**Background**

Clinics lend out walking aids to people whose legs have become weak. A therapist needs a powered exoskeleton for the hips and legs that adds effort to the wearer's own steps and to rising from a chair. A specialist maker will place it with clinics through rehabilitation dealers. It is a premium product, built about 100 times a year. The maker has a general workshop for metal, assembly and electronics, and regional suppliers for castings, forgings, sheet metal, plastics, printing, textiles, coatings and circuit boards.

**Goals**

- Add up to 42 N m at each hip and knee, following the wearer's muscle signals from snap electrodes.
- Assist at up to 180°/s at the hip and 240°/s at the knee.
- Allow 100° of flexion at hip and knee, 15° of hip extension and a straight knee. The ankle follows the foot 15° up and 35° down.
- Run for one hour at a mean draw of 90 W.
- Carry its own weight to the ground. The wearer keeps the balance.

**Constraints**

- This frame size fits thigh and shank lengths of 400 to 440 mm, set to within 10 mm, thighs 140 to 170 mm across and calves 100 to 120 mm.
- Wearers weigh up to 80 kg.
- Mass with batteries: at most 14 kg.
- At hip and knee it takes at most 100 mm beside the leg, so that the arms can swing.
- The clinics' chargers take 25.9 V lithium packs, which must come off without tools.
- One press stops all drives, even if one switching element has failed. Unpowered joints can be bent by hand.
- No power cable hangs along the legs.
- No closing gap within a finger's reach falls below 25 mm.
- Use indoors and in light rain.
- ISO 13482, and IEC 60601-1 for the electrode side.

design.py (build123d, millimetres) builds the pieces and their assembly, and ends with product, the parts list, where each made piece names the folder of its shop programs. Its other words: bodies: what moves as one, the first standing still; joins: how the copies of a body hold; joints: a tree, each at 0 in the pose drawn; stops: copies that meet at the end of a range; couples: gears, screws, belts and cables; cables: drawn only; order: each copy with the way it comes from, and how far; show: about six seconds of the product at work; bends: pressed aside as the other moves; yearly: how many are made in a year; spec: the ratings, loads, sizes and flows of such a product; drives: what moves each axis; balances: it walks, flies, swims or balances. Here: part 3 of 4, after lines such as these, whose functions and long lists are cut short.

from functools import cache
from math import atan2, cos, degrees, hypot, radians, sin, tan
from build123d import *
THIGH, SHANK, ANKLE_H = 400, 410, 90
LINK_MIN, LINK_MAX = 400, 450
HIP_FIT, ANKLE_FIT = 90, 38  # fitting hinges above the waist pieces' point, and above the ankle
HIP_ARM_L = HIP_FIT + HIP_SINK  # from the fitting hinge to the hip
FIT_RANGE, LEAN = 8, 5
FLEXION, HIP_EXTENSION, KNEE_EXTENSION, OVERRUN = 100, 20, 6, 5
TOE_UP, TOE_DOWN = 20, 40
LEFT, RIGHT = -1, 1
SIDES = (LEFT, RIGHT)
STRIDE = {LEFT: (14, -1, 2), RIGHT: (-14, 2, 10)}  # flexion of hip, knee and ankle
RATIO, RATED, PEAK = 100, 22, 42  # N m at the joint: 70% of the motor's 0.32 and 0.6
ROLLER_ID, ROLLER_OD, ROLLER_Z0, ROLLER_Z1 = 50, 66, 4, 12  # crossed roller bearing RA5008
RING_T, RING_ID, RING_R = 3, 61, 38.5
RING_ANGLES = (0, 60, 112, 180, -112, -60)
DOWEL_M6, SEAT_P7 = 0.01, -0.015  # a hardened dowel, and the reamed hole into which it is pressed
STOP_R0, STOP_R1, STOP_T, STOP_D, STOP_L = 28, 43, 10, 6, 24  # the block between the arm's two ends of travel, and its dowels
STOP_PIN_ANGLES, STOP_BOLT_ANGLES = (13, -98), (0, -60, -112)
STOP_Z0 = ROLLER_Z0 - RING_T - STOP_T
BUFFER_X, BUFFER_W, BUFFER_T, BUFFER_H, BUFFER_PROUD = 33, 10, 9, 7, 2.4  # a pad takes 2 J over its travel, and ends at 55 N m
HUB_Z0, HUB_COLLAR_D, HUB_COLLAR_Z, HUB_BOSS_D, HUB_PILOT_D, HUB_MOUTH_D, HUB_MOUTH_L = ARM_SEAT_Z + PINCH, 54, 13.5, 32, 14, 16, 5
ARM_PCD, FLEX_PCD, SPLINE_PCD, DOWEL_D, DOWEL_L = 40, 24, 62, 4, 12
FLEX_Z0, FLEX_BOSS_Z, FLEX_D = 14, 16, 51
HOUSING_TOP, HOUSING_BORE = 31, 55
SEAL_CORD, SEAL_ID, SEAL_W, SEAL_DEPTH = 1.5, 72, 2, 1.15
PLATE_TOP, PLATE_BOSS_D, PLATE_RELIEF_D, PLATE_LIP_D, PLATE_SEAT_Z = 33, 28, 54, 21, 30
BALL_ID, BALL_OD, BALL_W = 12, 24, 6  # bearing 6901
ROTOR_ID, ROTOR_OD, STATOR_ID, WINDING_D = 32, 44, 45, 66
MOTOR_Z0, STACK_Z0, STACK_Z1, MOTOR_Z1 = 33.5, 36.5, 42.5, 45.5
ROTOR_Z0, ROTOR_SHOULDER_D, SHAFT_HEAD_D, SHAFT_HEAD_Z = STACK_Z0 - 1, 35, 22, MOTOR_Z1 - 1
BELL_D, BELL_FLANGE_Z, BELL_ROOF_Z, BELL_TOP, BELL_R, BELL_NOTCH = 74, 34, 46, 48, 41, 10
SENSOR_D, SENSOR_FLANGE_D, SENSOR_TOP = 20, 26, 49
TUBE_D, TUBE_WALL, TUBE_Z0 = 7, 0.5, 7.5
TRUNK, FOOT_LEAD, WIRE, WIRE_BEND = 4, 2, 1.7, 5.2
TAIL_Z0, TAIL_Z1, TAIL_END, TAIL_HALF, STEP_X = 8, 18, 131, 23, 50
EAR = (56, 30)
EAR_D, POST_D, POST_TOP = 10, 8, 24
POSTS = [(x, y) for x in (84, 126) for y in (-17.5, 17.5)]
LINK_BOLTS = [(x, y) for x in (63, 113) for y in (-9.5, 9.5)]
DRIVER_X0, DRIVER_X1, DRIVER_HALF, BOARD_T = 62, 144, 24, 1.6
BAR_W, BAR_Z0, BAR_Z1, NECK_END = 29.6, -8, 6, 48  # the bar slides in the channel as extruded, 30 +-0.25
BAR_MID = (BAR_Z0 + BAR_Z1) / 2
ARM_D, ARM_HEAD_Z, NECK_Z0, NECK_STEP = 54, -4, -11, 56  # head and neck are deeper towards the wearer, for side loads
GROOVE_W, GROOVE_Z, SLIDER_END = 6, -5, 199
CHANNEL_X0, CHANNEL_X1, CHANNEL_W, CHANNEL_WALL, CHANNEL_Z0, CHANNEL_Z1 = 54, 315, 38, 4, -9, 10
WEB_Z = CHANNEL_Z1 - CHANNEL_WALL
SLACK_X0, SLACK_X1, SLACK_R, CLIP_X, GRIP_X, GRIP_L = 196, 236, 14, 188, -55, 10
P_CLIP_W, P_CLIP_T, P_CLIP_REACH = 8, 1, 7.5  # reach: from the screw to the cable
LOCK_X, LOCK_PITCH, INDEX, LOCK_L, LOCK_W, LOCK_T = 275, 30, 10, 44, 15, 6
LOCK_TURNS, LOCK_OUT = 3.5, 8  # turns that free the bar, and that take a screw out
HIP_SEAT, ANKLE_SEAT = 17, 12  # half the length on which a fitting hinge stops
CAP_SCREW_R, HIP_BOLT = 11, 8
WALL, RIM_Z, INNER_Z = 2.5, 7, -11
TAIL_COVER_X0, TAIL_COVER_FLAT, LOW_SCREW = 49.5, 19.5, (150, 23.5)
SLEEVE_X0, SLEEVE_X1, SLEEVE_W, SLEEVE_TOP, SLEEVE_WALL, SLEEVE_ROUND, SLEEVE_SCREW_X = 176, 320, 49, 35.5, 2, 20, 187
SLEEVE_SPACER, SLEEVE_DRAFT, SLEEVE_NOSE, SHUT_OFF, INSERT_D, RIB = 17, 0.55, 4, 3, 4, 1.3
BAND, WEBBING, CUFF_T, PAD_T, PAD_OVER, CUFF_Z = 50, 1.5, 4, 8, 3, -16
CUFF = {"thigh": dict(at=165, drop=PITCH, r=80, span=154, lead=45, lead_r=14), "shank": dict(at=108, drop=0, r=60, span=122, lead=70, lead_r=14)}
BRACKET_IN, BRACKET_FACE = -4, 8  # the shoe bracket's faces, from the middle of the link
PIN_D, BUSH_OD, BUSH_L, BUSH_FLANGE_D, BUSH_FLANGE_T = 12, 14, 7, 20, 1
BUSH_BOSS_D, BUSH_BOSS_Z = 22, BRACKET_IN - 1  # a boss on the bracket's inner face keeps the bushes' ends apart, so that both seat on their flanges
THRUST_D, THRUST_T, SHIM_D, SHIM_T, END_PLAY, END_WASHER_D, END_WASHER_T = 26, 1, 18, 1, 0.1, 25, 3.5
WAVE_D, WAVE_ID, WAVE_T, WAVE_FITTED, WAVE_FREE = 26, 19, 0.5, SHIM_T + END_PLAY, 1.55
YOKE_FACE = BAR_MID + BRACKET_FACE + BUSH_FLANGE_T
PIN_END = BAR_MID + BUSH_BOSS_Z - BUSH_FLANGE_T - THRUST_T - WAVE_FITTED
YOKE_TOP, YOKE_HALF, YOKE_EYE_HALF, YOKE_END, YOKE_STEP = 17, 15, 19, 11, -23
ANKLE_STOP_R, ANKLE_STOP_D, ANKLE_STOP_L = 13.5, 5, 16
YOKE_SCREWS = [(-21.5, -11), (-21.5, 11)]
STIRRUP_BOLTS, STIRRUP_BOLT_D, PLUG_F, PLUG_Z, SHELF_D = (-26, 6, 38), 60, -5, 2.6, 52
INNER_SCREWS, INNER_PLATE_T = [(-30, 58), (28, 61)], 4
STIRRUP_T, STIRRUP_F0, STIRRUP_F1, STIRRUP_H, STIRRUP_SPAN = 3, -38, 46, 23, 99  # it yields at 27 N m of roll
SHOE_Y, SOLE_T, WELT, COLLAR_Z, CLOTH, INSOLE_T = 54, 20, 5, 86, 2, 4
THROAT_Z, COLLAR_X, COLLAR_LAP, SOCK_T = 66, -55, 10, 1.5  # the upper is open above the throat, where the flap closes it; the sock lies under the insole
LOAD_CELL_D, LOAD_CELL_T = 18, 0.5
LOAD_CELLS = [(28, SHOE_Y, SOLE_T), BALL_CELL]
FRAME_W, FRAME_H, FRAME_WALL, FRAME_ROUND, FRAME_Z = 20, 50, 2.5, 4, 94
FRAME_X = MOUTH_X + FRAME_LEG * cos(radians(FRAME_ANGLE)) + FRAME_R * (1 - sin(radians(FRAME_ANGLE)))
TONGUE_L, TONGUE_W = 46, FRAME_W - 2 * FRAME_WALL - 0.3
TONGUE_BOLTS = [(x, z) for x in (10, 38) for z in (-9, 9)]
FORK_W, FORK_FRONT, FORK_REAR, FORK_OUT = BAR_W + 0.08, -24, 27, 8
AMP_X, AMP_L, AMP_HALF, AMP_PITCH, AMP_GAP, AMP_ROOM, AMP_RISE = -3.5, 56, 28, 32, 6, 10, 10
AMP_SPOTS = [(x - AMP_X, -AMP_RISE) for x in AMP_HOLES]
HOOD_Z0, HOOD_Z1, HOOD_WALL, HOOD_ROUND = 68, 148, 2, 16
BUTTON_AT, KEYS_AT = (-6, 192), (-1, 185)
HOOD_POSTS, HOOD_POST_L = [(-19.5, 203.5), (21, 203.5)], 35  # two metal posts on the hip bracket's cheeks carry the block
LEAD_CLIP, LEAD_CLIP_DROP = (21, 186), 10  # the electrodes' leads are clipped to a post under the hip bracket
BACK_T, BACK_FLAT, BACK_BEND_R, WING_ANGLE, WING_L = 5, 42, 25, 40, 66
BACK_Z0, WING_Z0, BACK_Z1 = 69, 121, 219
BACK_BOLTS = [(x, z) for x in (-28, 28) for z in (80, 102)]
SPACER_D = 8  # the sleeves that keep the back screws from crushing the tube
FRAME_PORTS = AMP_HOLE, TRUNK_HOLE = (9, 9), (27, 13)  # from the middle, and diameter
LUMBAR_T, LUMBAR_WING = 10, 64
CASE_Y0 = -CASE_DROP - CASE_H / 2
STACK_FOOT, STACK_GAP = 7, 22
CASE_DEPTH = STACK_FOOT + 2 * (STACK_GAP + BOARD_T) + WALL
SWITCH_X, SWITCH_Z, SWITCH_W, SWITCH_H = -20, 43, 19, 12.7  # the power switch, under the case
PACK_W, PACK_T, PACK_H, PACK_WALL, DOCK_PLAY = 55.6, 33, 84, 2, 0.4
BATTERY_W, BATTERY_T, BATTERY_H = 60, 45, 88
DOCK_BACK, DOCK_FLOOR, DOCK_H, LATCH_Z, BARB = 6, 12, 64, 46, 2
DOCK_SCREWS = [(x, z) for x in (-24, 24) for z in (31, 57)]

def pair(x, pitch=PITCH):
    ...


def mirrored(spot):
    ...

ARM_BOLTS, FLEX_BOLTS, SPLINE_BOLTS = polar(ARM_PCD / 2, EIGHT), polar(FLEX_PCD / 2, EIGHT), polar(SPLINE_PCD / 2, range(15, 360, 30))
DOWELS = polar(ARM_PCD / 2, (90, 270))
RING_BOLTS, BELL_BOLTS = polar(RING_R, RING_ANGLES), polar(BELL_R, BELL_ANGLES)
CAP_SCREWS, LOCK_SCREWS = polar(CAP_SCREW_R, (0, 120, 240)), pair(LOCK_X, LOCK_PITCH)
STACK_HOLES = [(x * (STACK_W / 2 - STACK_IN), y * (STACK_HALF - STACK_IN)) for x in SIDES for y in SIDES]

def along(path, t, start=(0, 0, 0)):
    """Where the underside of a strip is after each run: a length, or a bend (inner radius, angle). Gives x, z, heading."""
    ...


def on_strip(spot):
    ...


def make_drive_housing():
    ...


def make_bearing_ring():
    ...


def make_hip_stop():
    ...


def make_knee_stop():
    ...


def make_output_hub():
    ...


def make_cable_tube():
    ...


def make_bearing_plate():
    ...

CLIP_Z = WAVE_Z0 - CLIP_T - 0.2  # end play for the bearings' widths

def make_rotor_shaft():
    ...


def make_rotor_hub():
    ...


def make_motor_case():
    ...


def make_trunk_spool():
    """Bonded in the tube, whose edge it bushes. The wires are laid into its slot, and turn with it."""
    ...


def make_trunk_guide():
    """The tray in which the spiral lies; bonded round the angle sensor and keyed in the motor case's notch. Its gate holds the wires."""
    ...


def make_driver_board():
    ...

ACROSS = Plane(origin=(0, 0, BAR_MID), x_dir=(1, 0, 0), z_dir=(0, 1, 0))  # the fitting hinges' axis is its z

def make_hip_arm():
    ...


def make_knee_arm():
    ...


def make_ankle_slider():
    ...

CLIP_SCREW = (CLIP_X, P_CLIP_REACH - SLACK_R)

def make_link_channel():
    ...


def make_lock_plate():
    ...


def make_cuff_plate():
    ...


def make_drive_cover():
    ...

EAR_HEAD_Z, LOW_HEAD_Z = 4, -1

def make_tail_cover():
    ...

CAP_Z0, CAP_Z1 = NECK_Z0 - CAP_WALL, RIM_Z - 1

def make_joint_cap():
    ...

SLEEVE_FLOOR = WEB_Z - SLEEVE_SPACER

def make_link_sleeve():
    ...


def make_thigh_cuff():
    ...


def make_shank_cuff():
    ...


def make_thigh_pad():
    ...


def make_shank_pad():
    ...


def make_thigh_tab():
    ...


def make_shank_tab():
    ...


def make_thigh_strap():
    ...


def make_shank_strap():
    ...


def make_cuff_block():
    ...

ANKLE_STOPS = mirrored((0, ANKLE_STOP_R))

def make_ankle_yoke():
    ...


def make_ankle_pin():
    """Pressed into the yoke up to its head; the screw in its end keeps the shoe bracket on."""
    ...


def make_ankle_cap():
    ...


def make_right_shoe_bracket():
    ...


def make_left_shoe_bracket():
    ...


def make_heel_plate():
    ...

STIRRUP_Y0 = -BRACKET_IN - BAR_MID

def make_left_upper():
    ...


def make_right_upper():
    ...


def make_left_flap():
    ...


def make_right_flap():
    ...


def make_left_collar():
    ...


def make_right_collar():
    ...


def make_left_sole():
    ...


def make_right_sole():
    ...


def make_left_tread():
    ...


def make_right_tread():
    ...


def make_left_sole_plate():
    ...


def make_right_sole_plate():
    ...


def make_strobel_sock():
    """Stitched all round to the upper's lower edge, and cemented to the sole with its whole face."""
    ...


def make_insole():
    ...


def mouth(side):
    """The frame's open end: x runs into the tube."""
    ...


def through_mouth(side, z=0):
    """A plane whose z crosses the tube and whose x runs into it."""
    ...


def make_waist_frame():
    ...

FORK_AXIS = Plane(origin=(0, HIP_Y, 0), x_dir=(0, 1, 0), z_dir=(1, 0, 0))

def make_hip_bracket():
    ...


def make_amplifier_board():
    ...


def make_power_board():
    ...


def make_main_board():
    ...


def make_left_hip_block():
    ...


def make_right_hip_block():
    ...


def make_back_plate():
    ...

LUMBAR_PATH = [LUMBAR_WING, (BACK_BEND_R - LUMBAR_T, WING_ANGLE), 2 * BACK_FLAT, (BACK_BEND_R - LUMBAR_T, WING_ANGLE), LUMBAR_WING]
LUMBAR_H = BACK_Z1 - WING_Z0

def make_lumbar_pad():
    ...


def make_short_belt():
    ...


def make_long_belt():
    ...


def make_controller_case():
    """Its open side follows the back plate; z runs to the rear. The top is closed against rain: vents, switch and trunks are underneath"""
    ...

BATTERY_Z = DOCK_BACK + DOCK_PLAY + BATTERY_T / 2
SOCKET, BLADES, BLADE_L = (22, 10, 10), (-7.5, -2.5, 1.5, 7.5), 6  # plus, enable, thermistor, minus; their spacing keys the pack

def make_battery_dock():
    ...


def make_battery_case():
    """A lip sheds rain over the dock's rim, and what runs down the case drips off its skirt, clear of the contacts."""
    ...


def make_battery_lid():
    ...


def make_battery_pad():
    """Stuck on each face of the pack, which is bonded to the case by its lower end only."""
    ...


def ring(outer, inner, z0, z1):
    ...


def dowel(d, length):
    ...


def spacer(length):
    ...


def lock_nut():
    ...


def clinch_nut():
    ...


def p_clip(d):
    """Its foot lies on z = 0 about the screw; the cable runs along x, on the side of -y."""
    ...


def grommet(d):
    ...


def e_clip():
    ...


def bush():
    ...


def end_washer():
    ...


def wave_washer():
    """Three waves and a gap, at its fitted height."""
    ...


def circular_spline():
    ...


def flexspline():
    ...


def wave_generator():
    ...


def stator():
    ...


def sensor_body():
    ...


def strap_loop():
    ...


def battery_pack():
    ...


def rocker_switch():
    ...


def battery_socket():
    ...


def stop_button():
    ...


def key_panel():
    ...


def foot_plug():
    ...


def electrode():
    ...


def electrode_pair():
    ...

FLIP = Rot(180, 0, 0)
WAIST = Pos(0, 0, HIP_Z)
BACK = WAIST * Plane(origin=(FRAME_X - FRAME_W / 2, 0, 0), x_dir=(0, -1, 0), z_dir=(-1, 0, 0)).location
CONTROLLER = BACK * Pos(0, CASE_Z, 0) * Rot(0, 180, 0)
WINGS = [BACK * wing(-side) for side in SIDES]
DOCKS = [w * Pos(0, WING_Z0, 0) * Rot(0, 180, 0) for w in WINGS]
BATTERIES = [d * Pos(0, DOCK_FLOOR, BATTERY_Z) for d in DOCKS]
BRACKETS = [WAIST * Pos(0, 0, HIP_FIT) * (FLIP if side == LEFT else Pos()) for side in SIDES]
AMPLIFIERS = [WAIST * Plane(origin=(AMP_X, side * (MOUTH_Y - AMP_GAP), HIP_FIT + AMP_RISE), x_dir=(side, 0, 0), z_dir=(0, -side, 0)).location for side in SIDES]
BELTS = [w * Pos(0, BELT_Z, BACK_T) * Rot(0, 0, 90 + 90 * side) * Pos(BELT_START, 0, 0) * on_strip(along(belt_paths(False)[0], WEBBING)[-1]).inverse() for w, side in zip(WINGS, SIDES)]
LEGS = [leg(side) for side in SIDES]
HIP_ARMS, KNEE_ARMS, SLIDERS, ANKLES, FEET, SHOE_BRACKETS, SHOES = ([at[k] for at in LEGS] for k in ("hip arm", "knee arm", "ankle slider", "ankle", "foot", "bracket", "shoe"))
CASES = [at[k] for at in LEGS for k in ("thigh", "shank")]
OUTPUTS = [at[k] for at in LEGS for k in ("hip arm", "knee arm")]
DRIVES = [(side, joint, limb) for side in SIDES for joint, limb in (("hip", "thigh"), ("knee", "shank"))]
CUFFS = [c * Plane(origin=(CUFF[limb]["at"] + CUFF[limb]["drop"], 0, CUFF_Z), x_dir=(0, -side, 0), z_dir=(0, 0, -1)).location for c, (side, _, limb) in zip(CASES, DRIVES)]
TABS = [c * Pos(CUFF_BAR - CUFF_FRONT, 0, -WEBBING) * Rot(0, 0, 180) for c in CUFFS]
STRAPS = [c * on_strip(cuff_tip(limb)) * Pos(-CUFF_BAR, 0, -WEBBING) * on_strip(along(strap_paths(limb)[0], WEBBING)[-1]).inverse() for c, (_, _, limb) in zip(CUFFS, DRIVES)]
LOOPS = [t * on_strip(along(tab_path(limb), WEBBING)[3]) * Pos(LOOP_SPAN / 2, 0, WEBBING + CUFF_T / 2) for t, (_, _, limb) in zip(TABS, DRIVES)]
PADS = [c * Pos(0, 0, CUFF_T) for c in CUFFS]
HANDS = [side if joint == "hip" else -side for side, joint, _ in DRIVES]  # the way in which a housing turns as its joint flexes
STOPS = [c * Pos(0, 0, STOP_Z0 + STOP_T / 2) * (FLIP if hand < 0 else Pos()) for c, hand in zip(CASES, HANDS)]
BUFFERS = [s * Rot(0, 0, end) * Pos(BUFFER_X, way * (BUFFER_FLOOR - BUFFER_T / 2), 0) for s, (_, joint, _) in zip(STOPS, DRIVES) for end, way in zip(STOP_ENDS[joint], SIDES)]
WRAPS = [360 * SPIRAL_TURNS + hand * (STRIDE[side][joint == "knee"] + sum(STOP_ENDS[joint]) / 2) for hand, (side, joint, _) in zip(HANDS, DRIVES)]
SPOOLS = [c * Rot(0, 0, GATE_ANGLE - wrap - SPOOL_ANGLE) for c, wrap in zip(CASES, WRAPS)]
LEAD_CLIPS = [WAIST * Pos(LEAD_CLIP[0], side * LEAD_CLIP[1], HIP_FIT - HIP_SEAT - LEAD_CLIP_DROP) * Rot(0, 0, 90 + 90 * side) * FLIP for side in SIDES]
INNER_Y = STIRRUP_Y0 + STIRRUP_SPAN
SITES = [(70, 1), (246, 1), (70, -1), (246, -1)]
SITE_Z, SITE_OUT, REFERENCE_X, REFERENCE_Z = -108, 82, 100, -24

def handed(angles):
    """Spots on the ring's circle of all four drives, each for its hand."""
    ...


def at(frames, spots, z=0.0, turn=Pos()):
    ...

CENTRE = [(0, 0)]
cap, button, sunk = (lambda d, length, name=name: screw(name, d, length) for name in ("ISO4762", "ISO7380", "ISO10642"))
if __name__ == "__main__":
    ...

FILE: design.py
    insert, washer, standoff = ring(4, 3, -4, 0), ring(10, 5.3, 0, 1), ring(4.2, 3, 0, STACK_FOOT + BACK_T)
    posts = [WAIST * Pos(x, s * y, HIP_FIT + HIP_SEAT) for s in SIDES for x, y in HOOD_POSTS]
    ball_seats = [c * Pos(0, 0, PLATE_SEAT_Z + i * BALL_W) for c in CASES for i in (0, 1)]
    copies = lambda piece, places: [p * piece for p in places]
    assembly = Compound(children=[
        WAIST * make_waist_frame(),  # Waist frame-1
        *copies(make_hip_bracket(), BRACKETS),  # Hip bracket
        *copies(button(5, 8), at([WAIST * through_mouth(s, HIP_FIT).location * t for s in SIDES for t in (Pos(), FLIP)], TONGUE_BOLTS, FRAME_W / 2)),  # Frame screw with thread lock
        BACK * make_back_plate(),  # Back plate-1
        *copies(button(5, 35), at([BACK], BACK_BOLTS, BACK_T + 1)),  # Back screw
        *copies(washer, at([BACK], BACK_BOLTS, BACK_T) + at([BACK], BACK_BOLTS, -FRAME_W, FLIP)),  # Back washer
        *copies(grommet(AMP_HOLE[1]), at([WAIST], mirrored((FRAME_X, AMP_HOLE[0])), FRAME_Z + FRAME_H / 2)),  # Amplifier grommet
        *copies(grommet(TRUNK_HOLE[1]), at([WAIST], mirrored((FRAME_X, TRUNK_HOLE[0])), FRAME_Z + FRAME_H / 2)),  # Trunk grommet
        *copies(ring(SPACER_D, 5.2, 0, FRAME_W - FRAME_WALL), at([BACK], BACK_BOLTS, -FRAME_W)),  # Frame spacer
        *copies(lock_nut(), at([BACK], BACK_BOLTS, -FRAME_W - 1, FLIP)),  # Back nut
        *copies(standoff, at([CONTROLLER], STACK_HOLES, -BACK_T)),  # Standoff
        CONTROLLER * Pos(0, 0, STACK_FOOT) * make_power_board(),  # Power board-1
        *copies(spacer(STACK_GAP), at([CONTROLLER], STACK_HOLES, STACK_FOOT + BOARD_T) + at([CONTROLLER], STACK_HOLES, CASE_DEPTH - WALL - STACK_GAP)),  # Board spacer
        CONTROLLER * Pos(0, 0, STACK_FOOT + BOARD_T + STACK_GAP) * make_main_board(),  # Main board-1
        CONTROLLER * make_controller_case(),  # Controller case-1
        CONTROLLER * Pos(SWITCH_X, CASE_Y0, SWITCH_Z) * Rot(90, 0, 0) * rocker_switch(),  # Power switch-1
        *copies(button(3, 8), at([CONTROLLER], STACK_HOLES, CASE_DEPTH)),  # Case screw
        *copies(make_battery_dock(), DOCKS),  # Battery dock
        *copies(insert, at(DOCKS, DOCK_SCREWS, 0, FLIP)),  # Dock insert
        *copies(battery_socket(), at(DOCKS, [(0, DOCK_FLOOR - SOCKET[1] / 2)], BATTERY_Z)),  # Battery socket
        *copies(sunk(3, 10), [w * Pos(x, WING_Z0 + z, BACK_T) for w in WINGS for x, z in DOCK_SCREWS]),  # Dock screw
        *copies(make_battery_case(), BATTERIES),  # Battery case
        *copies(battery_pack(), BATTERIES),  # Battery pack
        *copies(make_battery_pad(), [b * Pos(0, PACK_WALL + PACK_H / 2) * t * Pos(0, 0, PACK_T / 2) for b in BATTERIES for t in (Pos(), FLIP)]),  # Battery pad
        *copies(make_battery_lid(), at(BATTERIES, [(0, BATTERY_H)])),  # Battery lid
        BELTS[0] * make_short_belt(),  # Short belt-1
        BELTS[1] * make_long_belt(),  # Long belt-1
        BACK * Pos(0, WING_Z0 + LUMBAR_H / 2, BACK_T) * on_strip(along(LUMBAR_PATH[:2] + [BACK_FLAT], LUMBAR_T)[-1]).inverse() * make_lumbar_pad(),  # Lumbar pad-1
        *copies(spacer(AMP_GAP), at(AMPLIFIERS, AMP_SPOTS, -AMP_GAP)),  # Amplifier spacer
        *copies(make_amplifier_board(), AMPLIFIERS),  # Amplifier board
        *copies(spacer(AMP_ROOM), at(AMPLIFIERS, AMP_SPOTS, BOARD_T)),  # Block spacer
        *copies(spacer(HOOD_POST_L), posts),  # Block post
        *copies(button(3, 12), at(posts, CENTRE, HOOD_Z1 - HIP_FIT - HIP_SEAT)),  # Post screw
        *copies(spacer(LEAD_CLIP_DROP), at(LEAD_CLIPS, CENTRE, -LEAD_CLIP_DROP)),  # Clip spacer
        *copies(p_clip(TRUNK), LEAD_CLIPS),  # Electrode clip
        *copies(p_clip(TRUNK), at(CASES[::2], [CLIP_SCREW], CHANNEL_Z1)),  # Trunk clip
        *copies(p_clip(FOOT_LEAD), at(CASES[1::2], [CLIP_SCREW], CHANNEL_Z1)),  # Foot lead clip
        *copies(button(3, 6), at(at(CASES, [CLIP_SCREW], CHANNEL_Z1) + LEAD_CLIPS, CENTRE, 2 * P_CLIP_T)),  # Clip screw
        WAIST * make_left_hip_block(),  # Left hip block-1
        WAIST * make_right_hip_block(),  # Right hip block-1
        *copies(button(3, 8), at(AMPLIFIERS, AMP_SPOTS, BOARD_T + AMP_ROOM + HOOD_WALL)),  # Block screw
        WAIST * Pos(KEYS_AT[0], -KEYS_AT[1], HOOD_Z1) * key_panel(),  # Key panel-1
        WAIST * Pos(*BUTTON_AT, HOOD_Z1) * stop_button(),  # Stop button-1
        WAIST * Pos(*BUTTON_AT, HOOD_Z1 - HOOD_WALL) * ring(21, 16, -5, 0),  # Button nut-1
        *copies(cap(HIP_BOLT, 50), [b * FORK_AXIS.location * Pos(0, 0, FORK_FRONT) * FLIP for b in BRACKETS]),  # Hip clamp screw
        *copies(make_drive_housing(), CASES),  # Drive housing
        *copies(ring(ROLLER_OD, 58.1, ROLLER_Z0, ROLLER_Z1), CASES),  # Output bearing outer ring
        *copies(ring(57.9, ROLLER_ID, ROLLER_Z0, ROLLER_Z1), OUTPUTS),  # Output bearing inner ring
        *copies(make_bearing_ring(), at(CASES, CENTRE, ROLLER_Z0, FLIP)),  # Bearing ring
        *copies(sunk(3, 10), at(handed([a for a in RING_ANGLES if a not in STOP_BOLT_ANGLES]), CENTRE, ROLLER_Z0 - RING_T, FLIP)),  # Ring screw
        *copies(dowel(STOP_D + DOWEL_M6, STOP_L), at(handed(STOP_PIN_ANGLES), CENTRE, STOP_Z0)),  # Stop pin
        *copies(make_hip_stop(), STOPS[::2]),  # Hip stop
        *copies(make_knee_stop(), STOPS[1::2]),  # Knee stop
        *copies(sunk(3, 20), at(handed(STOP_BOLT_ANGLES), CENTRE, STOP_Z0, FLIP)),  # Stop screw
        *copies(Box(BUFFER_W, BUFFER_T, BUFFER_H), BUFFERS),  # Stop buffer
        *copies(make_output_hub(), OUTPUTS),  # Output hub
        *copies(ring(HUB_MOUTH_D, HUB_MOUTH_D - 2, HUB_Z0, HUB_Z0 + HUB_MOUTH_L), OUTPUTS),  # Hub grommet
        *copies(make_cable_tube(), OUTPUTS),  # Cable tube
        *copies(dowel(DOWEL_D, DOWEL_L), at(OUTPUTS, DOWELS, ARM_HEAD_Z)),  # Hub dowel
        *copies(flexspline(), OUTPUTS),  # Flexspline
        *copies(cap(4, 10), at(OUTPUTS, FLEX_BOLTS, FLEX_BOSS_Z)),  # Flexspline screw
        *copies(circular_spline(), CASES),  # Circular spline
        *copies(wave_generator(), CASES),  # Wave generator
        *copies(make_bearing_plate(), CASES),  # Bearing plate
        *copies(ring(BALL_OD, 16, 0, BALL_W), ball_seats),  # Rotor bearing outer ring
        *copies(ring(15.8, BALL_ID, 0, BALL_W), ball_seats),  # Rotor bearing inner ring
        *copies(make_rotor_shaft(), CASES),  # Rotor shaft
        *copies(e_clip(), at(CASES, CENTRE, CLIP_Z)),  # Shaft clip
        *copies(make_rotor_hub(), CASES),  # Rotor hub
        *copies(ring(ROTOR_OD, ROTOR_ID, ROTOR_Z0, MOTOR_Z1), CASES),  # Motor rotor
        *copies(cap(3, 14), at(CASES, SPLINE_BOLTS, PLATE_TOP - 3)),  # Spline screw
        *copies(Torus(SEAL_ID / 2 + SEAL_CORD / 2, SEAL_CORD / 2), at(CASES, CENTRE, HOUSING_TOP - SEAL_DEPTH / 2)),  # Case seal
        *copies(make_motor_case(), CASES),  # Motor case
        *copies(stator(), CASES),  # Motor stator
        *copies(cap(3, 10), at(CASES, BELL_BOLTS, BELL_FLANGE_Z)),  # Motor screw
        *copies(sensor_body(), CASES),  # Angle sensor
        *copies(ring(12, TUBE_D + 0.05, BELL_ROOF_Z, SENSOR_TOP), OUTPUTS),  # Angle sensor rotor
        *copies(make_trunk_spool(), SPOOLS),  # Trunk spool
        *copies(make_trunk_guide(), CASES),  # Trunk guide
        *copies(make_driver_board(), at(CASES, CENTRE, POST_TOP)),  # Driver board
        *copies(button(3, 8), at(CASES, POSTS, POST_TOP + BOARD_T)),  # Driver screw
        *copies(make_hip_arm(), HIP_ARMS),  # Hip arm
        *copies(make_knee_arm(), KNEE_ARMS),  # Knee arm
        *copies(ring(GROOVE_W, TRUNK, 0, GRIP_L), at(OUTPUTS, [(GRIP_X, 0)], GROOVE_Z + GROOVE_W / 2, Rot(0, 90, 0))),  # Trunk grip
        *copies(cap(4, 14), at(OUTPUTS, ARM_BOLTS, ARM_HEAD_Z, FLIP)),  # Arm screw
        *copies(make_joint_cap(), OUTPUTS),  # Joint cap
        *copies(button(3, 8), at(OUTPUTS, CAP_SCREWS, CAP_Z0, FLIP)),  # Cap screw
        *copies(make_link_channel(), CASES),  # Link channel
        *copies(cap(5, 12), at(CASES, LINK_BOLTS, WEB_Z, FLIP)),  # Link screw
        *copies(make_lock_plate(), at(CASES, [(LOCK_X, 0)], CHANNEL_Z1)),  # Lock plate
        *copies(make_cuff_plate(), at(CASES[::2], [(CUFF["thigh"]["at"], 0)], CHANNEL_Z1)),  # Cuff plate
        *copies(sunk(6, 25), at(CASES, LOCK_SCREWS, BAR_Z0, FLIP)),  # Lock screw
        *copies(spacer(SLEEVE_SPACER), at(CASES, [(SLEEVE_SCREW_X, 0)], WEB_Z, FLIP)),  # Sleeve spacer
        *copies(make_link_sleeve(), CASES),  # Link sleeve
        *copies(button(3, 8), at(CASES, [(SLEEVE_SCREW_X, 0)], SLEEVE_FLOOR - SLEEVE_WALL, FLIP)),  # Sleeve screw
        *copies(make_drive_cover(), CASES),  # Drive cover

        *copies(insert, [p for c in CASES for p in at([c], mirrored(EAR), TAIL_Z1, FLIP) + at([c], mirrored(LOW_SCREW), RIM_Z, FLIP)]),  # Cover insert
        *copies(make_tail_cover(), CASES),  # Tail cover
        *copies(cap(3, 20), at(CASES, mirrored(EAR), EAR_HEAD_Z, FLIP)),  # Ear screw
        *copies(cap(3, 14), at(CASES, mirrored(LOW_SCREW), LOW_HEAD_Z, FLIP)),  # Cover screw
        *copies(make_cuff_block(), [c * Pos(CUFF[limb]["at"], 0, 0) for c, (_, _, limb) in zip(CASES, DRIVES)]),  # Cuff block
        *copies(make_thigh_cuff(), CUFFS[::2]),  # Thigh cuff
        *copies(make_shank_cuff(), CUFFS[1::2]),  # Shank cuff
        *copies(button(5, 35), [p for c, (_, _, limb) in zip(CASES, DRIVES) for p in at([c], pair(CUFF[limb]["at"]), CUFF_Z - CUFF_T, FLIP)]),  # Cuff screw
        *copies(make_thigh_pad(), PADS[::2]),  # Thigh pad
        *copies(make_shank_pad(), PADS[1::2]),  # Shank pad
        *copies(make_thigh_tab(), TABS[::2]),  # Thigh tab
        *copies(make_shank_tab(), TABS[1::2]),  # Shank tab
        *copies(make_thigh_strap(), STRAPS[::2]),  # Thigh strap
        *copies(make_shank_strap(), STRAPS[1::2]),  # Shank strap
        *copies(strap_loop(), LOOPS),  # Strap loop
        *copies(make_ankle_slider(), SLIDERS),  # Ankle slider
        *copies(make_ankle_yoke(), ANKLES),  # Ankle yoke
        *copies(cap(5, 30), [a * ACROSS.location * Pos(-ANKLE_FIT, 0, -YOKE_HALF) * FLIP for a in ANKLES]),  # Ankle clamp screw
        *copies(dowel(ANKLE_STOP_D + DOWEL_M6, ANKLE_STOP_L), at(ANKLES, ANKLE_STOPS, YOKE_TOP - ANKLE_STOP_L)),  # Ankle stop pin
        *copies(make_ankle_pin(), ANKLES),  # Ankle pin
        *copies(ring(THRUST_D, PIN_D + 0.1, 0, THRUST_T), at(ANKLES, CENTRE, PIN_END + WAVE_FITTED)),  # Ankle thrust washer
        *copies(ring(SHIM_D, PIN_D + 0.1, 0, SHIM_T), at(ANKLES, CENTRE, PIN_END)),  # Ankle shim
        *copies(wave_washer(), at(ANKLES, CENTRE, PIN_END)),  # Ankle wave washer
        *copies(end_washer(), at(ANKLES, CENTRE, PIN_END, FLIP)),  # Ankle end washer
        *copies(sunk(5, 12), at(ANKLES, CENTRE, PIN_END - END_WASHER_T, FLIP)),  # Ankle screw with thread lock
        *copies(make_ankle_cap(), ANKLES),  # Ankle cap
        *copies(insert, at(ANKLES, YOKE_SCREWS, YOKE_TOP, FLIP)),  # Ankle insert
        *copies(button(3, 12), at(ANKLES, YOKE_SCREWS, YOKE_FACE, FLIP)),  # Ankle cap screw
        SHOE_BRACKETS[0] * make_left_shoe_bracket(),  # Left shoe bracket-1
        SHOE_BRACKETS[1] * make_right_shoe_bracket(),  # Right shoe bracket-1
        *copies(bush(), [b * face for b in SHOE_BRACKETS for face in (Pos(0, 0, BRACKET_FACE), Pos(0, 0, BUSH_BOSS_Z) * FLIP)]),  # Ankle bush
        *copies(foot_plug(), [b * Pos(SHELF_D, s * PLUG_F, PLUG_Z) * Rot(0, -90, 0) for b, s in zip(SHOE_BRACKETS, SIDES)]),  # Foot plug
        SHOES[0] * make_left_sole_plate(),  # Left sole plate-1
        SHOES[1] * make_right_sole_plate(),  # Right sole plate-1
        *copies(button(5, 10), [f * Pos(STIRRUP_BOLT_D, s * y, -STIRRUP_Y0 - STIRRUP_T) * FLIP for f, s in zip(FEET, SIDES) for y in STIRRUP_BOLTS]),  # Bracket screw with thread lock
        *copies(clinch_nut(), [f * Pos(d, s * y, STIRRUP_T - INNER_Y) for f, s in zip(FEET, SIDES) for y, d in INNER_SCREWS]),  # Heel nut
        *copies(make_heel_plate(), [f * Pos(0, 0, -INNER_Y - INNER_PLATE_T / 2) * (FLIP if s == LEFT else Pos()) for f, s in zip(FEET, SIDES)]),  # Heel plate
        *copies(button(4, 10), [f * Pos(d, s * y, -INNER_Y - INNER_PLATE_T) * FLIP for f, s in zip(FEET, SIDES) for y, d in INNER_SCREWS]),  # Heel screw
        SHOES[0] * make_left_sole(),  # Left sole-1
        SHOES[1] * make_right_sole(),  # Right sole-1
        SHOES[0] * make_left_tread(),  # Left tread-1
        SHOES[1] * make_right_tread(),  # Right tread-1
        *copies(ring(LOAD_CELL_D, 0, 0, LOAD_CELL_T), [f * Pos(x, -s * y, z) for f, s in zip(SHOES, SIDES) for x, y, z in LOAD_CELLS]),  # Load sensor
        *copies(make_strobel_sock(), [SHOES[0] * Pos(0, 0, SOLE_T), SHOES[1] * Pos(0, 0, SOLE_T + SOCK_T) * FLIP]),  # Strobel sock
        *copies(make_insole(), [SHOES[0] * Pos(0, 0, SOLE_T + SOCK_T), SHOES[1] * Pos(0, 0, SOLE_T + SOCK_T + INSOLE_T) * FLIP]),  # Insole
        SHOES[0] * make_left_upper(),  # Left upper-1
        SHOES[1] * make_right_upper(),  # Right upper-1
        *copies(electrode_pair(), [c * Pos(x, s * way * SITE_OUT, SITE_Z) * Rot(-90 * s * way, 0, 0) for c, s in zip(CASES[::2], SIDES) for x, way in SITES]),  # Electrode pair
        *copies(electrode(), at(CASES[::2], [(REFERENCE_X, 0)], REFERENCE_Z)),  # Reference electrode
        SHOES[0] * make_left_collar(),  # Left collar-1
        SHOES[1] * make_right_collar(),  # Right collar-1
        SHOES[0] * make_left_flap(),  # Left flap-1
        SHOES[1] * make_right_flap(),  # Right flap-1
    ])


# ---------------------------------------------------------------- the product

SIDE_NAME = {LEFT: "left", RIGHT: "right"}
WHITE, BLACK_CLOTH, ALUMINIUM = "white paint", "#17171a fabric", "aluminium"
X, Y, Z = Vector(1, 0, 0), Vector(0, 1, 0), Vector(0, 0, 1)


def spot(frame, *p):
    return [round(v, 3) for v in (frame * Pos(*p)).position]


def heading(frame, way):
    return [round(v, 6) for v in (frame * Pos(way)).position - frame.position]


def of(name, k, count=1):
    """The copies of a piece that belong to unit k, when each unit has so many."""
    return [f"{name}-{k * count + i + 1}" for i in range(count)]


def one(name, k=0):
    return of(name, k)[0]


def made(name, material, finish):
    return {name: {"folder": name.lower().replace(" ", "_"), "material": material, "finish": finish}}


def unit(name, finish, material, grams, threads=()):
    return {"bought": name, "finish": finish, "material": material, "grams": grams, **({"threads": list(threads)} if threads else {})}


def thread(male, d, z0, z1):
    return {"male": male, "d": d, "pitch": {3: 0.5, 4: 0.7, 16: 1}[d], "from": [0, 0, z0], "to": [0, 0, z1]}


def hex_spacer(length, material="aluminium"):
    threads = [thread(True, 3, 0, -6), thread(False, 3, length, length - min(length - 1, 8))]
    if material == "aluminium":
        return unit(f"hex spacer M3 x {length}, male-female", material, material, round(0.2 + 0.06 * length, 1), threads)
    return unit(f"insulating hex spacer M3 x {length}, male-female", "black plastic", material, round(0.1 + 0.03 * length, 1), threads)


HARD, SOFT = "aluminium 7075-T6", "aluminium 6061-T6"
MADE = [
    (HARD, ALUMINIUM, "Drive housing, Output hub, Bearing plate, Motor case, Hip arm, Knee arm, Ankle slider, Ankle yoke, Hip bracket, Thigh cuff, Shank cuff, Knee stop, Rotor hub"),
    (SOFT, ALUMINIUM, "Bearing ring, Link channel, Cuff block"),
    (SOFT, WHITE, "Waist frame, Left shoe bracket, Right shoe bracket, Heel plate"),
    (SOFT, "black paint", "Back plate"),
    ("alloy steel 42CrMo4", "steel", "Rotor shaft"),
    ("stainless steel 304", "stainless steel", "Cable tube, Lock plate, Cuff plate, Left sole plate, Right sole plate"),
    ("stainless steel 303", "stainless steel", "Ankle pin"),
    ("ABS", "white plastic", "Drive cover, Tail cover, Joint cap, Link sleeve"),
    ("PA12", WHITE, "Ankle cap, Left hip block, Right hip block, Controller case, Battery dock, Battery case, Battery lid"),
    ("PA12", "white plastic", "Trunk guide"),
    ("FR4", "green plastic", "Driver board, Amplifier board, Power board, Main board"),
    ("fabric", BLACK_CLOTH, "Short belt, Thigh tab, Shank tab, Shank strap, Left upper, Right upper, Left flap, Right flap, Left collar, Right collar, Strobel sock"),
    ("fabric", "#3a3b40 fabric", "Long belt, Thigh strap"),
    ("foam", "#1c1c1e foam", "Thigh pad, Shank pad, Lumbar pad, Insole"),
    ("foam", "#2e2e30 foam", "Left sole, Right sole"),
    ("rubber", "black rubber", "Left tread, Right tread"),
    (HARD, ALUMINIUM, "Hip stop"),
    ("PA12", "white plastic", "Trunk spool"),
    ("foam", "#1c1c1e foam", "Battery pad"),
]
# Screws that clamp metal on metal are set in medium thread lock. The lock, clamp and cuff screws, which are turned at each fitting, have a polyamide patch (DIN 267-28).
STANDARD = {
    "ISO4762 M3x10": "Motor screw", "ISO4762 M3x14": "Spline screw, Cover screw", "ISO4762 M3x20": "Ear screw", "ISO4762 M4x10": "Flexspline screw",
    "ISO4762 M4x14": "Arm screw", "ISO4762 M5x12": "Link screw", "ISO4762 M5x30": "Ankle clamp screw", "ISO4762 M8x50": "Hip clamp screw",
    "ISO7380 M3x6": "Clip screw", "ISO7380 M3x8": "Case screw, Block screw, Driver screw, Cap screw, Sleeve screw", "ISO7380 M3x12": "Ankle cap screw, Post screw",
    "ISO7380 M4x10": "Heel screw", "ISO7380 M5x8": "Frame screw with thread lock", "ISO7380 M5x10": "Bracket screw with thread lock", "ISO7380 M5x35": "Back screw, Cuff screw",
    "ISO10642 M3x10": "Dock screw, Ring screw", "ISO10642 M3x20": "Stop screw", "ISO10642 M5x12": "Ankle screw with thread lock", "ISO10642 M6x25": "Lock screw",
    "ISO7040 M5": "Back nut", "ISO7089 M5": "Back washer", "ISO2338 4x12": "Hub dowel",
    "DIN6799 10": "Shaft clip", "INSERT M3x4": "Dock insert, Cover insert, Ankle insert", "CLINCH M4": "Heel nut",
    "STANDOFF M3x12": "Standoff", "SWITCH rocker": "Power switch", "BEARING 6901": "Rotor bearing outer ring, Rotor bearing inner ring", "ORING 72x1.5": "Case seal",
}
REDUCER = "strain wave reducer, short component set, size 20, 100:1"
MOTOR = "frameless brushless motor 70 x 12, 24 V 150 W, 0.04 N m/A, with Hall sensors and thermistor"
ROLLER = "crossed roller bearing RA5008UU, 50 x 66 x 8, sealed"
SENSOR = "absolute angle encoder, hollow shaft 7 mm, 3.3 V"
pieces = {k: v for material, finish, names in MADE for name in names.split(", ") for k, v in made(name, material, finish).items()}
pieces |= {name: {"bought": size} for size, names in STANDARD.items() for name in names.split(", ")}
pieces |= {
    "Circular spline": unit(REDUCER, "steel", "steel", 70), "Flexspline": unit(REDUCER, "steel", "steel", 22), "Wave generator": unit(REDUCER, "steel", "steel", 48),
    "Motor stator": unit(MOTOR, "copper", "steel", 125), "Motor rotor": unit(MOTOR, "blackened steel", "steel", 50),
    "Output bearing outer ring": unit(ROLLER, "steel", "steel", 44), "Output bearing inner ring": unit(ROLLER, "steel", "steel", 36),
    "Angle sensor": unit(SENSOR, "black plastic", "PBT", 2), "Angle sensor rotor": unit(SENSOR, "grey plastic", "PBT", 1),
    "Stop pin": unit("hardened dowel pin 6 m6 x 24, ISO 8734", "steel", "bearing steel 100Cr6", 5.3),
    "Ankle stop pin": unit("hardened dowel pin 5 m6 x 16, ISO 8734", "steel", "bearing steel 100Cr6", 2.5),
    "Stop buffer": unit("urethane buffer pad 10 x 9 x 7, 60 Shore D", "#c87a1e rubber", "TPU", 0.8),
    "Ankle bush": unit("flanged plain bearing 12 x 14 x 7, PTFE on bronze, steel-backed", "steel", "steel", 3),
    "Ankle wave washer": unit(f"wave spring washer {WAVE_ID} x {WAVE_D} x {WAVE_T}, 3 waves, free height {WAVE_FREE}", "stainless steel", "stainless spring steel 301", 1) | {"flexible": True},
    "Ankle thrust washer": unit("hardened thrust washer 12 x 26 x 1", "steel", "spring steel", 3.3),
    "Ankle shim": unit("shim ring 12 x 18 x 1, DIN 988", "steel", "spring steel", 1.1),
    "Ankle end washer": unit("countersunk shaft end washer 25 x 3.5 for M5", "stainless steel", "stainless steel", 12),
    "Frame spacer": unit("spacer sleeve 8 x 5.2 x 17.5", "stainless steel", "stainless steel", 4),
    "Amplifier grommet": unit("cable bush for a 9 mm hole, push-in", "black plastic", "PA6", 0.1),
    "Trunk grommet": unit("cable bush for a 13 mm hole, push-in", "black plastic", "PA6", 0.2),
    "Hub grommet": unit("cable bush 16 x 14 x 5, push-in", "black plastic", "PA6", 0.2),
    "Board spacer": hex_spacer(STACK_GAP), "Amplifier spacer": hex_spacer(AMP_GAP, "PA6"),
    "Block spacer": hex_spacer(AMP_ROOM, "PA6"), "Sleeve spacer": hex_spacer(SLEEVE_SPACER), "Block post": hex_spacer(HOOD_POST_L), "Clip spacer": hex_spacer(LEAD_CLIP_DROP),
    **{name: unit(f"P-clip for a {d} mm cable, M3", "black plastic", "PA6", 0.3) for name, d in (("Electrode clip", TRUNK), ("Trunk clip", TRUNK), ("Foot lead clip", FOOT_LEAD))},
    "Trunk grip": unit("slit cable sleeve 4 x 6 x 10", "black rubber", "silicone", 0.2),
    "Battery pack": unit("lithium-polymer battery 25.9 V 2.1 Ah, 20 A out (30 A for 10 s) and 6 A in, with protection circuit, enable input, thermistor and 4 blade contacts", "blue plastic", "lithium polymer", 340),
    "Battery socket": unit("battery blade socket, 4 poles, 20 A (30 A for 10 s), keyed", "black plastic", "PBT", 4),
    "Key panel": unit("membrane keypad, 8 keys on a resistor ladder, self-adhesive", "light grey plastic", "PET", 3),
    "Stop button": unit("emergency stop button 16 mm, latching, two normally closed contacts", "red plastic", "PA6", 17, [thread(True, 16, 0, -10)]),
    "Button nut": unit("panel nut M16 x 1", "black plastic", "PA6", 1, [thread(False, 16, 0, -5)]),
    "Strap loop": unit("welded webbing loop 50 mm, wire 4", "stainless steel", "stainless steel", 14),
    "Foot plug": unit("sensor plug and socket, 4 poles, keyed, with M4 stud", "black plastic", "PA6", 7, [thread(True, 4, 0, -6)]),
    "Electrode pair": unit("pair of snap electrodes on a shielded lead", "white plastic", "PE", 4),
    "Reference electrode": unit("snap electrode on a lead", "white plastic", "PE", 2),
    "Load sensor": unit("force sensor, resistive film 18 mm, 1000 N", "#b08d3c plastic", "PET", 1),
}

bodies, joints, joins, couples, drives, meets, cables = {"waist": []}, [], [], [], [], [], []


def put(names, frame=WAIST, way=Z, travel=30):
    return {"put": names if isinstance(names, list) else [names], "from": heading(frame, way), "travel": travel}


def first(name):
    return {"put": [name]}


def group(name, steps, frame, way, travel):
    return [{"group": name, "steps": steps}, put("@" + name, frame, way, travel)]


def joint(name, kind, on, moves, frame, where, way, **more):
    joints.append({"name": name, "type": kind, "on": on, "moves": moves, "at": spot(frame, *where), "axis": heading(frame, way), **more})


def cable(d, corners, finish="black rubber"):
    """A cable through corners (body, frame, x, y, z), each rounded to three diameters or to a radius of its own."""
    points = [Vector(spot(c[1], *c[2:5])) for c in corners]
    ways = [(b - a).normalized() for a, b in zip(points, points[1:])]
    through = [(corners[0][0], points[0], ways[0])]
    for c, p, a, b in zip(corners[1:], points[1:], ways, ways[1:]):
        reach = (c[5] if len(c) > 5 else 3 * d + 0.1) * tan(radians(a.get_angle(b) / 2))
        through += [(c[0], p - a * reach, a), (c[0], p + b * reach, b)] if reach > 0.5 else [(c[0], p, a)]
    through.append((corners[-1][0], points[-1], ways[-1]))
    cables.append({"d": d, "finish": finish, "through": [[body, [round(v, 2) for v in p], [round(v, 4) for v in way]] for body, p, way in through]})


def on(body, frame, *corners):
    return [(body, frame, *c) for c in corners]


def drive_steps(k):
    """One drive with its link channel, built on the bench from the housing out."""
    side, name, limb = DRIVES[k]
    c, out, tag = CASES[k], OUTPUTS[k], f"{SIDE_NAME[side]} {name}"
    arm = one("Hip arm" if name == "hip" else "Knee arm", k // 2)
    balls = [list(rings) for rings in zip(of("Rotor bearing outer ring", k, 2), of("Rotor bearing inner ring", k, 2))]
    plates = [one("Lock plate", k)] + ([one("Cuff plate", k // 2)] if limb == "thigh" else [])
    pins, stop, buffers = of("Stop pin", k, 2), one(f"{name.title()} stop", k // 2), of("Stop buffer", k, 2)
    clip, grip = one("Trunk clip" if name == "hip" else "Foot lead clip", k // 2), one("Trunk grip", k)
    for j, x in enumerate(of("Lock screw", k, 2), 1):
        bodies[f"{SIDE_NAME[side]} {limb} lock {j}"] = [x]
    bodies[f"{SIDE_NAME[side]} {limb}"] = plates + pins + buffers + [stop, clip] + [x for piece, n in (
        ("Drive housing", 1), ("Output bearing outer ring", 1), ("Bearing ring", 1), ("Ring screw", 3), ("Stop screw", 3), ("Clip screw", 1), ("Circular spline", 1),
        ("Bearing plate", 1), ("Rotor bearing outer ring", 2), ("Spline screw", 12), ("Case seal", 1), ("Motor case", 1), ("Motor stator", 1), ("Motor screw", 6),
        ("Angle sensor", 1), ("Driver board", 1), ("Driver screw", 4), ("Link channel", 1), ("Link screw", 4), ("Trunk guide", 1),
        ("Sleeve spacer", 1), ("Link sleeve", 1), ("Sleeve screw", 1), ("Drive cover", 1), ("Cover insert", 4), ("Tail cover", 1), ("Ear screw", 2),
        ("Cover screw", 2), ("Cuff block", 1), ("Cuff screw", 2), ("Strap loop", 1)) for x in of(piece, k, n)] + [
        x for piece, n in (("cuff", 1), ("pad", 1), ("tab", 1), ("strap", 1)) for x in of(f"{limb.title()} {piece}", k // 2, n)]
    bodies[f"{tag} arm"] = [arm, grip] + [x for piece, n in (
        ("Output bearing inner ring", 1), ("Output hub", 1), ("Hub grommet", 1), ("Cable tube", 1), ("Hub dowel", 2), ("Flexspline", 1), ("Flexspline screw", 8),
        ("Angle sensor rotor", 1), ("Trunk spool", 1), ("Arm screw", 8), ("Joint cap", 1), ("Cap screw", 3)) for x in of(piece, k, n)]
    bodies[f"{tag} rotor"] = [one(piece, k) for piece in ("Rotor shaft", "Rotor hub", "Wave generator", "Shaft clip", "Motor rotor")] + of("Rotor bearing inner ring", k, 2)
    joins.extend([[pin, one("Drive housing", k), "press"] for pin in pins]
                 + [[x, stop, "glue"] for x in buffers] + [[grip, arm, "glue"]]
                 + [[pin, one("Output hub", k), "press"] for pin in of("Hub dowel", k, 2) + of("Hub grommet", k)]
                 + [[outer, one("Bearing plate", k), "glue"] for outer, _ in balls]
                 + [[x, one("Drive cover", k), "press"] for x in of("Cover insert", k, 4)]
                 + [[x, one("Link channel", k), "glue"] for x in plates]
                 + [[one(a, k), one(b, k), "glue"] for a, b in (("Cable tube", "Output hub"), ("Rotor hub", "Rotor shaft"), ("Motor rotor", "Rotor hub"), ("Motor stator", "Motor case"),
                                                                ("Angle sensor", "Motor case"), ("Angle sensor rotor", "Cable tube"), ("Trunk guide", "Motor case"), ("Trunk spool", "Cable tube"))])
    return [
        first(one("Drive housing", k)),
        put([one("Output bearing outer ring", k), one("Output bearing inner ring", k)], c, -Z, 12),
        put(one("Bearing ring", k), c, -Z, 8), put(of("Ring screw", k, 3), c, -Z, 14), put(pins, c, -Z, 18),
        *group(f"{tag} stop", [first(stop), put(buffers, c, -Z, 10)], c, -Z, 12), put(of("Stop screw", k, 3), c, -Z, 24),
        *group(f"{tag} hub", [first(one("Output hub", k)), put(of("Hub dowel", k, 2) + of("Hub grommet", k), c, -Z, 10), put(one("Cable tube", k), c, Z, 14)], c, Z, 40),
        put(one("Flexspline", k), c, Z, 40), put(of("Flexspline screw", k, 8), c, Z, 45), put(one("Circular spline", k), c, Z, 32),
        *group(f"{tag} rotor set", [
            first(one("Bearing plate", k)), put(balls[0], c, Z, 16), put(balls[1], c, Z, 10),
            *group(f"{tag} shaft", [first(one("Rotor shaft", k)), put(one("Rotor hub", k), c, -Z, 26), put(one("Motor rotor", k), c, Z, 14)], c, Z, 26),
            put(one("Wave generator", k), c, -Z, 14), put(one("Shaft clip", k), c, -X, 38)], c, Z, 34),
        put(of("Spline screw", k, 12), c, Z, 36), put(one("Case seal", k), c, Z, 24),
        *group(f"{tag} motor case", [first(one("Motor case", k)), put(one("Motor stator", k), c, -Z, 20)], c, Z, 24),
        put(of("Motor screw", k, 6), c, Z, 30), put([one("Angle sensor", k), one("Angle sensor rotor", k)], c, Z, 8), put(one("Trunk spool", k), c, Z, 8), put(one("Trunk guide", k), c, Z, 10),
        *group(f"{tag} arm", [first(arm), put(grip, c, Z, 14)], out, -Z, 16),
        put(of("Arm screw", k, 8), c, -Z, 24), put(one("Joint cap", k), c, -Z, 22), put(of("Cap screw", k, 3), c, -Z, 12),
        put(one("Link channel", k), c, -Z, 24), put(of("Link screw", k, 4), c, -Z, 32), put(one("Sleeve spacer", k), c, -Z, 26), put(plates, c, Z, 40),
        put(clip, c, Z, 10), put(one("Clip screw", k), c, Z, 10),
        put(one("Driver board", k), c, Z, 30), put(of("Driver screw", k, 4), c, Z, 36),
        put(one("Link sleeve", k), c, X, 152), put(one("Sleeve screw", k), c, -Z, 12),
        *group(f"{tag} cover", [first(one("Drive cover", k)), put(of("Cover insert", k, 4), c, -Z, 18)], c, Z, 50),
        put(one("Tail cover", k), c, -Z, 22), put(of("Ear screw", k, 2) + of("Cover screw", k, 2), c, -Z, 40)]


def cuff_steps(k):
    side, _, limb = DRIVES[k]
    shell, pad, tab, strap = (one(f"{limb.title()} {piece}", k // 2) for piece in ("cuff", "pad", "tab", "strap"))
    loop = one("Strap loop", k)
    joins.extend([[pad, shell, "glue"], [loop, tab, "linked"], [loop, strap, "linked"]])  # tab and strap are captive, each in a stitched loop round its bar
    bench = [first(shell), put(loop, LOOPS[k], X, 20), {"put": [tab], "in_place": "threaded"}, {"put": [strap], "in_place": "threaded"}, put(pad, CUFFS[k], Z - X, 20)]
    return [put(one("Cuff block", k), CASES[k], -Z, 22), *group(f"cuff {k + 1}", bench, CUFFS[k], Z, 4), put(of("Cuff screw", k, 2), CASES[k], -Z, 45)]


def foot_steps(i):
    side, a, shoe = SIDES[i], ANKLES[i], SHOES[i]
    bracket, plate, sole, tread, upper, flap, collar = (one(f"{SIDE_NAME[side].title()} {piece}") for piece in ("shoe bracket", "sole plate", "sole", "tread", "upper", "flap", "collar"))
    bushes, sock = of("Ankle bush", i, 2), one("Strobel sock", i)
    bodies[f"{SIDE_NAME[side]} ankle slider"] = [one("Ankle slider", i)]
    bodies[f"{SIDE_NAME[side]} ankle"] = [x for piece, n in (("Ankle yoke", 1), ("Ankle clamp screw", 1), ("Ankle stop pin", 2), ("Ankle pin", 1), ("Ankle thrust washer", 1),
                                                             ("Ankle shim", 1), ("Ankle wave washer", 1), ("Ankle end washer", 1), ("Ankle screw with thread lock", 1), ("Ankle cap", 1),
                                                             ("Ankle insert", 2), ("Ankle cap screw", 2)) for x in of(piece, i, n)]
    bodies[f"{SIDE_NAME[side]} foot"] = [bracket, plate, sole, tread, upper, flap, collar, sock] + [x for piece, n in (
        ("Ankle bush", 2), ("Foot plug", 1), ("Bracket screw with thread lock", 3), ("Heel nut", 2), ("Heel plate", 1), ("Heel screw", 2), ("Load sensor", 2),
        ("Insole", 1)) for x in of(piece, i, n)]
    # The flap is sewn to the inner side only; it is drawn over the instep and closes on the outer side with hook and loop
    joins.extend([[plate, sole, "glue"], [tread, sole, "glue"], [upper, sock, "sew"], [sock, sole, "glue"], [sock, plate, "glue"], [upper, sole, "glue"], [flap, upper, "sew"], [collar, upper, "sew"],
                  [one("Insole", i), sock, "glue"], [one("Ankle pin", i), one("Ankle yoke", i), "press"]]
                 + [[x, y, "glue"] for x, y in zip(of("Load sensor", i, 2), (plate, sole))]
                 + [[x, y, how] for piece, y, how in (("Heel nut", plate, "press"), ("Ankle bush", bracket, "press"),
                                                      ("Ankle stop pin", one("Ankle yoke", i), "press"), ("Ankle insert", one("Ankle cap", i), "press")) for x in of(piece, i, 2)])
    return [
        first(bracket), put(bushes[0], SHOE_BRACKETS[i], Z, 8), put(bushes[1], SHOE_BRACKETS[i], -Z, 8), put(one("Foot plug", i), SHOE_BRACKETS[i], -X, 7),
        *group(f"{SIDE_NAME[side]} yoke", [first(one("Ankle yoke", i)), put(of("Ankle stop pin", i, 2), a, Z, 20), put(one("Ankle pin", i), a, Z, 24)], a, Z, 18),
        *(put(one(f"Ankle {piece}", i), a, -Z, 12) for piece in ("thrust washer", "shim", "wave washer", "end washer", "screw with thread lock")),
        *group(f"{SIDE_NAME[side]} ankle cap", [first(one("Ankle cap", i)), put(of("Ankle insert", i, 2), a, -Z, 30)], a, Z, 26), put(of("Ankle cap screw", i, 2), a, -Z, 30),
        *group(f"{SIDE_NAME[side]} stirrup", [first(plate), put(of("Heel nut", i, 2), a, Z, 6)], a, -Z, 8), put(of("Bracket screw with thread lock", i, 3), a, -Z, 14),
        put(one("Heel plate", i), a, -Z, 8), put(of("Heel screw", i, 2), a, -Z, 12),
        put(sole, shoe, -Z, 24), put(tread, shoe, -Z, 16), put(of("Load sensor", i, 2), shoe, Z, 10),
        *group(f"{SIDE_NAME[side]} upper", [first(sock), put(one("Insole", i), shoe, Z, 10), put(upper, shoe, Z, 20), put(collar, shoe, Z, 40), put(flap, shoe, Z, 40)], shoe, Z, 130)]


order = [first("Waist frame-1")]
for i, side in enumerate(SIDES):
    screws, across = of("Frame screw with thread lock", i, 8), WAIST * through_mouth(side).location
    order += [put(one("Hip bracket", i), WAIST * mouth(side), -X, TONGUE_L + 4), put(screws[:4], across, Z, 12), put(screws[4:], across, -Z, 12)]
back = [first("Back plate-1"), put(of("Standoff", 0, 4), BACK, Z, 16)]
for i, side in enumerate(SIDES):
    dock, case = one("Battery dock", i), one("Battery case", i)
    back += [*group(f"dock {i + 1}", [first(dock), put(of("Dock insert", i, 4), DOCKS[i], -Z, 8), put(one("Battery socket", i), DOCKS[i], Y, 70)], DOCKS[i], Z, 10),
             put(of("Dock screw", i, 4), WINGS[i], Z, 12)]
    joins += [[x, dock, "press"] for x in of("Dock insert", i, 4)] + [[one("Battery socket", i), dock, "glue"], [case, dock, "snap"],
                                                                      [one("Battery pack", i), case, "glue"], [one("Battery lid", i), case, "glue"]]
    joins += [[x, one("Battery pack", i), "glue"] for x in of("Battery pad", i, 2)]
grommets = of("Amplifier grommet", 0, 2) + of("Trunk grommet", 0, 2)
order += [put(grommets, WAIST, Z, 6), *group("back", back, BACK, Z, 20), put(of("Back washer", 0, 4), BACK, Z, 6), put(of("Back screw", 0, 4), BACK, Z, 38),
          put(of("Frame spacer", 0, 4), BACK, -Z, 30), put(of("Back washer", 1, 4), BACK, -Z, 12), put(of("Back nut", 0, 4), BACK, -Z, 12),
          *(put(x, CONTROLLER, Z, 50) for x in ("Power board-1", of("Board spacer", 0, 4), "Main board-1", of("Board spacer", 1, 4))),
          *group("case", [first("Controller case-1"), put("Power switch-1", CONTROLLER, -Y, 20)], CONTROLLER, Z, 62), put(of("Case screw", 0, 4), CONTROLLER, Z, 12)]
joins += [[x, "Back plate-1", "press"] for x in of("Standoff", 0, 4)] + [[x, "Waist frame-1", "press"] for x in grommets] + [
    ["Lumbar pad-1", "Back plate-1", "glue"], ["Key panel-1", "Left hip block-1", "glue"], ["Power switch-1", "Controller case-1", "snap"],
    # Each half of the belt is captive, in a stitched loop round its wing's bar.
    ["Long belt-1", "Short belt-1", "sew"]]
hoods = [[first("Left hip block-1"), put("Key panel-1")], [first("Right hip block-1"), put("Stop button-1"), put("Button nut-1", WAIST, -Z, 82)]]

for i, side in enumerate(SIDES):
    n, links = SIDE_NAME[side], LEGS[i]
    hip, knee = 2 * i, 2 * i + 1
    flexed = dict(zip(("hip", "knee", "ankle"), STRIDE[side]))
    shank = [*drive_steps(knee), put(one("Ankle slider", i), CASES[knee], X, 120), put(of("Lock screw", knee, 2), CASES[knee], -Z, 32)]
    thigh = [*drive_steps(hip), *group(f"{n} shank", shank, CASES[hip], X, 130), put(of("Lock screw", hip, 2), CASES[hip], -Z, 32)]
    order += [put(x, WAIST, -Z, 10) for x in (one("Clip spacer", i), one("Electrode clip", i), one("Clip screw", len(DRIVES) + i))]
    order += [*group(f"{n} leg", thigh, HIP_ARMS[i], Z, 30), put(one("Hip clamp screw", i), WAIST, -X, 56),
              put(of("Amplifier spacer", i, 2), AMPLIFIERS[i], Z, 12), put(one("Amplifier board", i), AMPLIFIERS[i], Z, 10), put(of("Block spacer", i, 2), AMPLIFIERS[i], Z, 12),
              put(of("Block post", i, 2), WAIST, Z, 10), *group(f"{n} hip block", hoods[i], WAIST, Z, 82), put(of("Block screw", i, 2), AMPLIFIERS[i], Z, 12), put(of("Post screw", i, 2), WAIST, Z, 14),
              *group(f"{n} foot", foot_steps(i), ANKLES[i], X, 34), put(one("Ankle clamp screw", i), ANKLES[i], -Y, 36), *cuff_steps(hip), *cuff_steps(knee)]

    bodies[f"{n} thigh"] += of("Electrode pair", i, 4) + of("Reference electrode", i)
    order += [put(x, CASES[hip], Y * side * way, 20) for x, (_, way) in zip(of("Electrode pair", i, 4), SITES)] + [put(one("Reference electrode", i), CASES[hip], -Z, 20)]
    fit_range = [-FIT_RANGE - LEAN, FIT_RANGE - LEAN]
    joint(f"{n} hip fit", "hinge", "waist", f"{n} hip arm", links["hip arm"], (-HIP_ARM_L, 0, BAR_MID), Y, range=fit_range, lifted=True, holds_by=[one("Hip bracket", i), one("Hip arm", i)])
    for k, name, upper, limb, way, extension, speed in ((hip, "hip", "hip arm", "thigh", side, HIP_EXTENSION, 180), (knee, "knee", "knee arm", "shank", -side, KNEE_EXTENSION, 240)):
        length, slider = (THIGH, "knee arm") if name == "hip" else (SHANK, "ankle slider")
        joint(f"{n} {name}", "hinge", f"{n} {upper}", f"{n} {limb}", CASES[k], (0, 0, ROLLER_Z1), Z * way, range=[-extension - flexed[name], FLEXION - flexed[name]])
        joint(f"{n} {name} rotor", "hinge", f"{n} {limb}", f"{n} {name} rotor", CASES[k], (0, 0, PLATE_SEAT_Z + BALL_W), Z * way)
        locks = [f"{n} {limb} lock {j}" for j in (1, 2)]
        for lock, (x, y) in zip(locks, LOCK_SCREWS):
            joint(lock, "screw", f"{n} {limb}", lock, CASES[k], (x, y, CHANNEL_Z1), -Z, pitch=1, range=[0, 360 * LOCK_OUT], comes_out=True)
        joint(f"{n} {limb} length", "slide", f"{n} {limb}", f"{n} {slider}", CASES[k], (LOCK_X, 0, BAR_MID), X, range=[LINK_MIN - length, LINK_MAX - length], lifted=True,
              after={lock: 360 * LOCK_TURNS for lock in locks}, holds_by=[of("Lock screw", k, 2)[0], one(slider.capitalize(), i)])
        couples.append({"follows": f"{n} {name} rotor", "drive": f"{n} {name}", "ratio": RATIO, "between": [one("Wave generator", k), one("Flexspline", k)], "unit": True})
        drives.append({"joint": f"{n} {name}", "by": [one("Motor stator", k), one("Motor rotor", k)], "rated": RATED, "peak": PEAK, "speed": speed, "brake": False})
        meets += [{"joint": f"{n} {limb} length", "at": end - length, "between": [one(slider.capitalize(), i), x]} for end, x in zip((LINK_MAX, LINK_MIN), of("Lock screw", k, 2))]
    meets += [{"joint": f"{n} knee", "at": -KNEE_EXTENSION - flexed["knee"], "between": [one("Knee arm", i), one("Knee stop", i)]}]
    joint(f"{n} ankle fit", "hinge", f"{n} ankle slider", f"{n} ankle", links["ankle slider"], (-ANKLE_FIT, 0, BAR_MID), -Y, range=fit_range, lifted=True, holds_by=[one("Ankle yoke", i), one("Ankle slider", i)])
    ankle_range = [-TOE_DOWN - flexed["ankle"], TOE_UP - flexed["ankle"]]
    joint(f"{n} ankle", "hinge", f"{n} ankle", f"{n} foot", links["ankle"], (0, 0, BAR_MID), Z * side, range=ankle_range, lifted=True, holds_by=[one("Ankle thrust washer", i), of("Ankle bush", i, 2)[1]])
    meets += [{"joint": f"{n} ankle", "at": end, "between": [one(f"{n.title()} shoe bracket"), of("Ankle stop pin", i, 2)[0]]} for end in ankle_range]
    meets += [{"joint": f"{n} {name} fit", "at": end, "between": [one(a, i), one(b, i)]} for name, a, b in (("hip", "Hip arm", "Hip bracket"), ("ankle", "Ankle yoke", "Ankle slider")) for end in fit_range]

order += [put("Lumbar pad-1", BACK, Z, 40)]
for i, belt in enumerate(("Short belt-1", "Long belt-1")):
    pack = [first(one("Battery pack", i)), *(put(x, BATTERIES[i], way, 6) for x, way in zip(of("Battery pad", i, 2), (Z, -Z)))]
    battery = [first(one("Battery case", i)), *group(f"pack {i + 1}", pack, BATTERIES[i], Y, 90), put(one("Battery lid", i), BATTERIES[i], Y, 6)]
    order += [{"put": [belt], "in_place": "threaded"}, *group(f"battery {i + 1}", battery, DOCKS[i], Y, 64)]
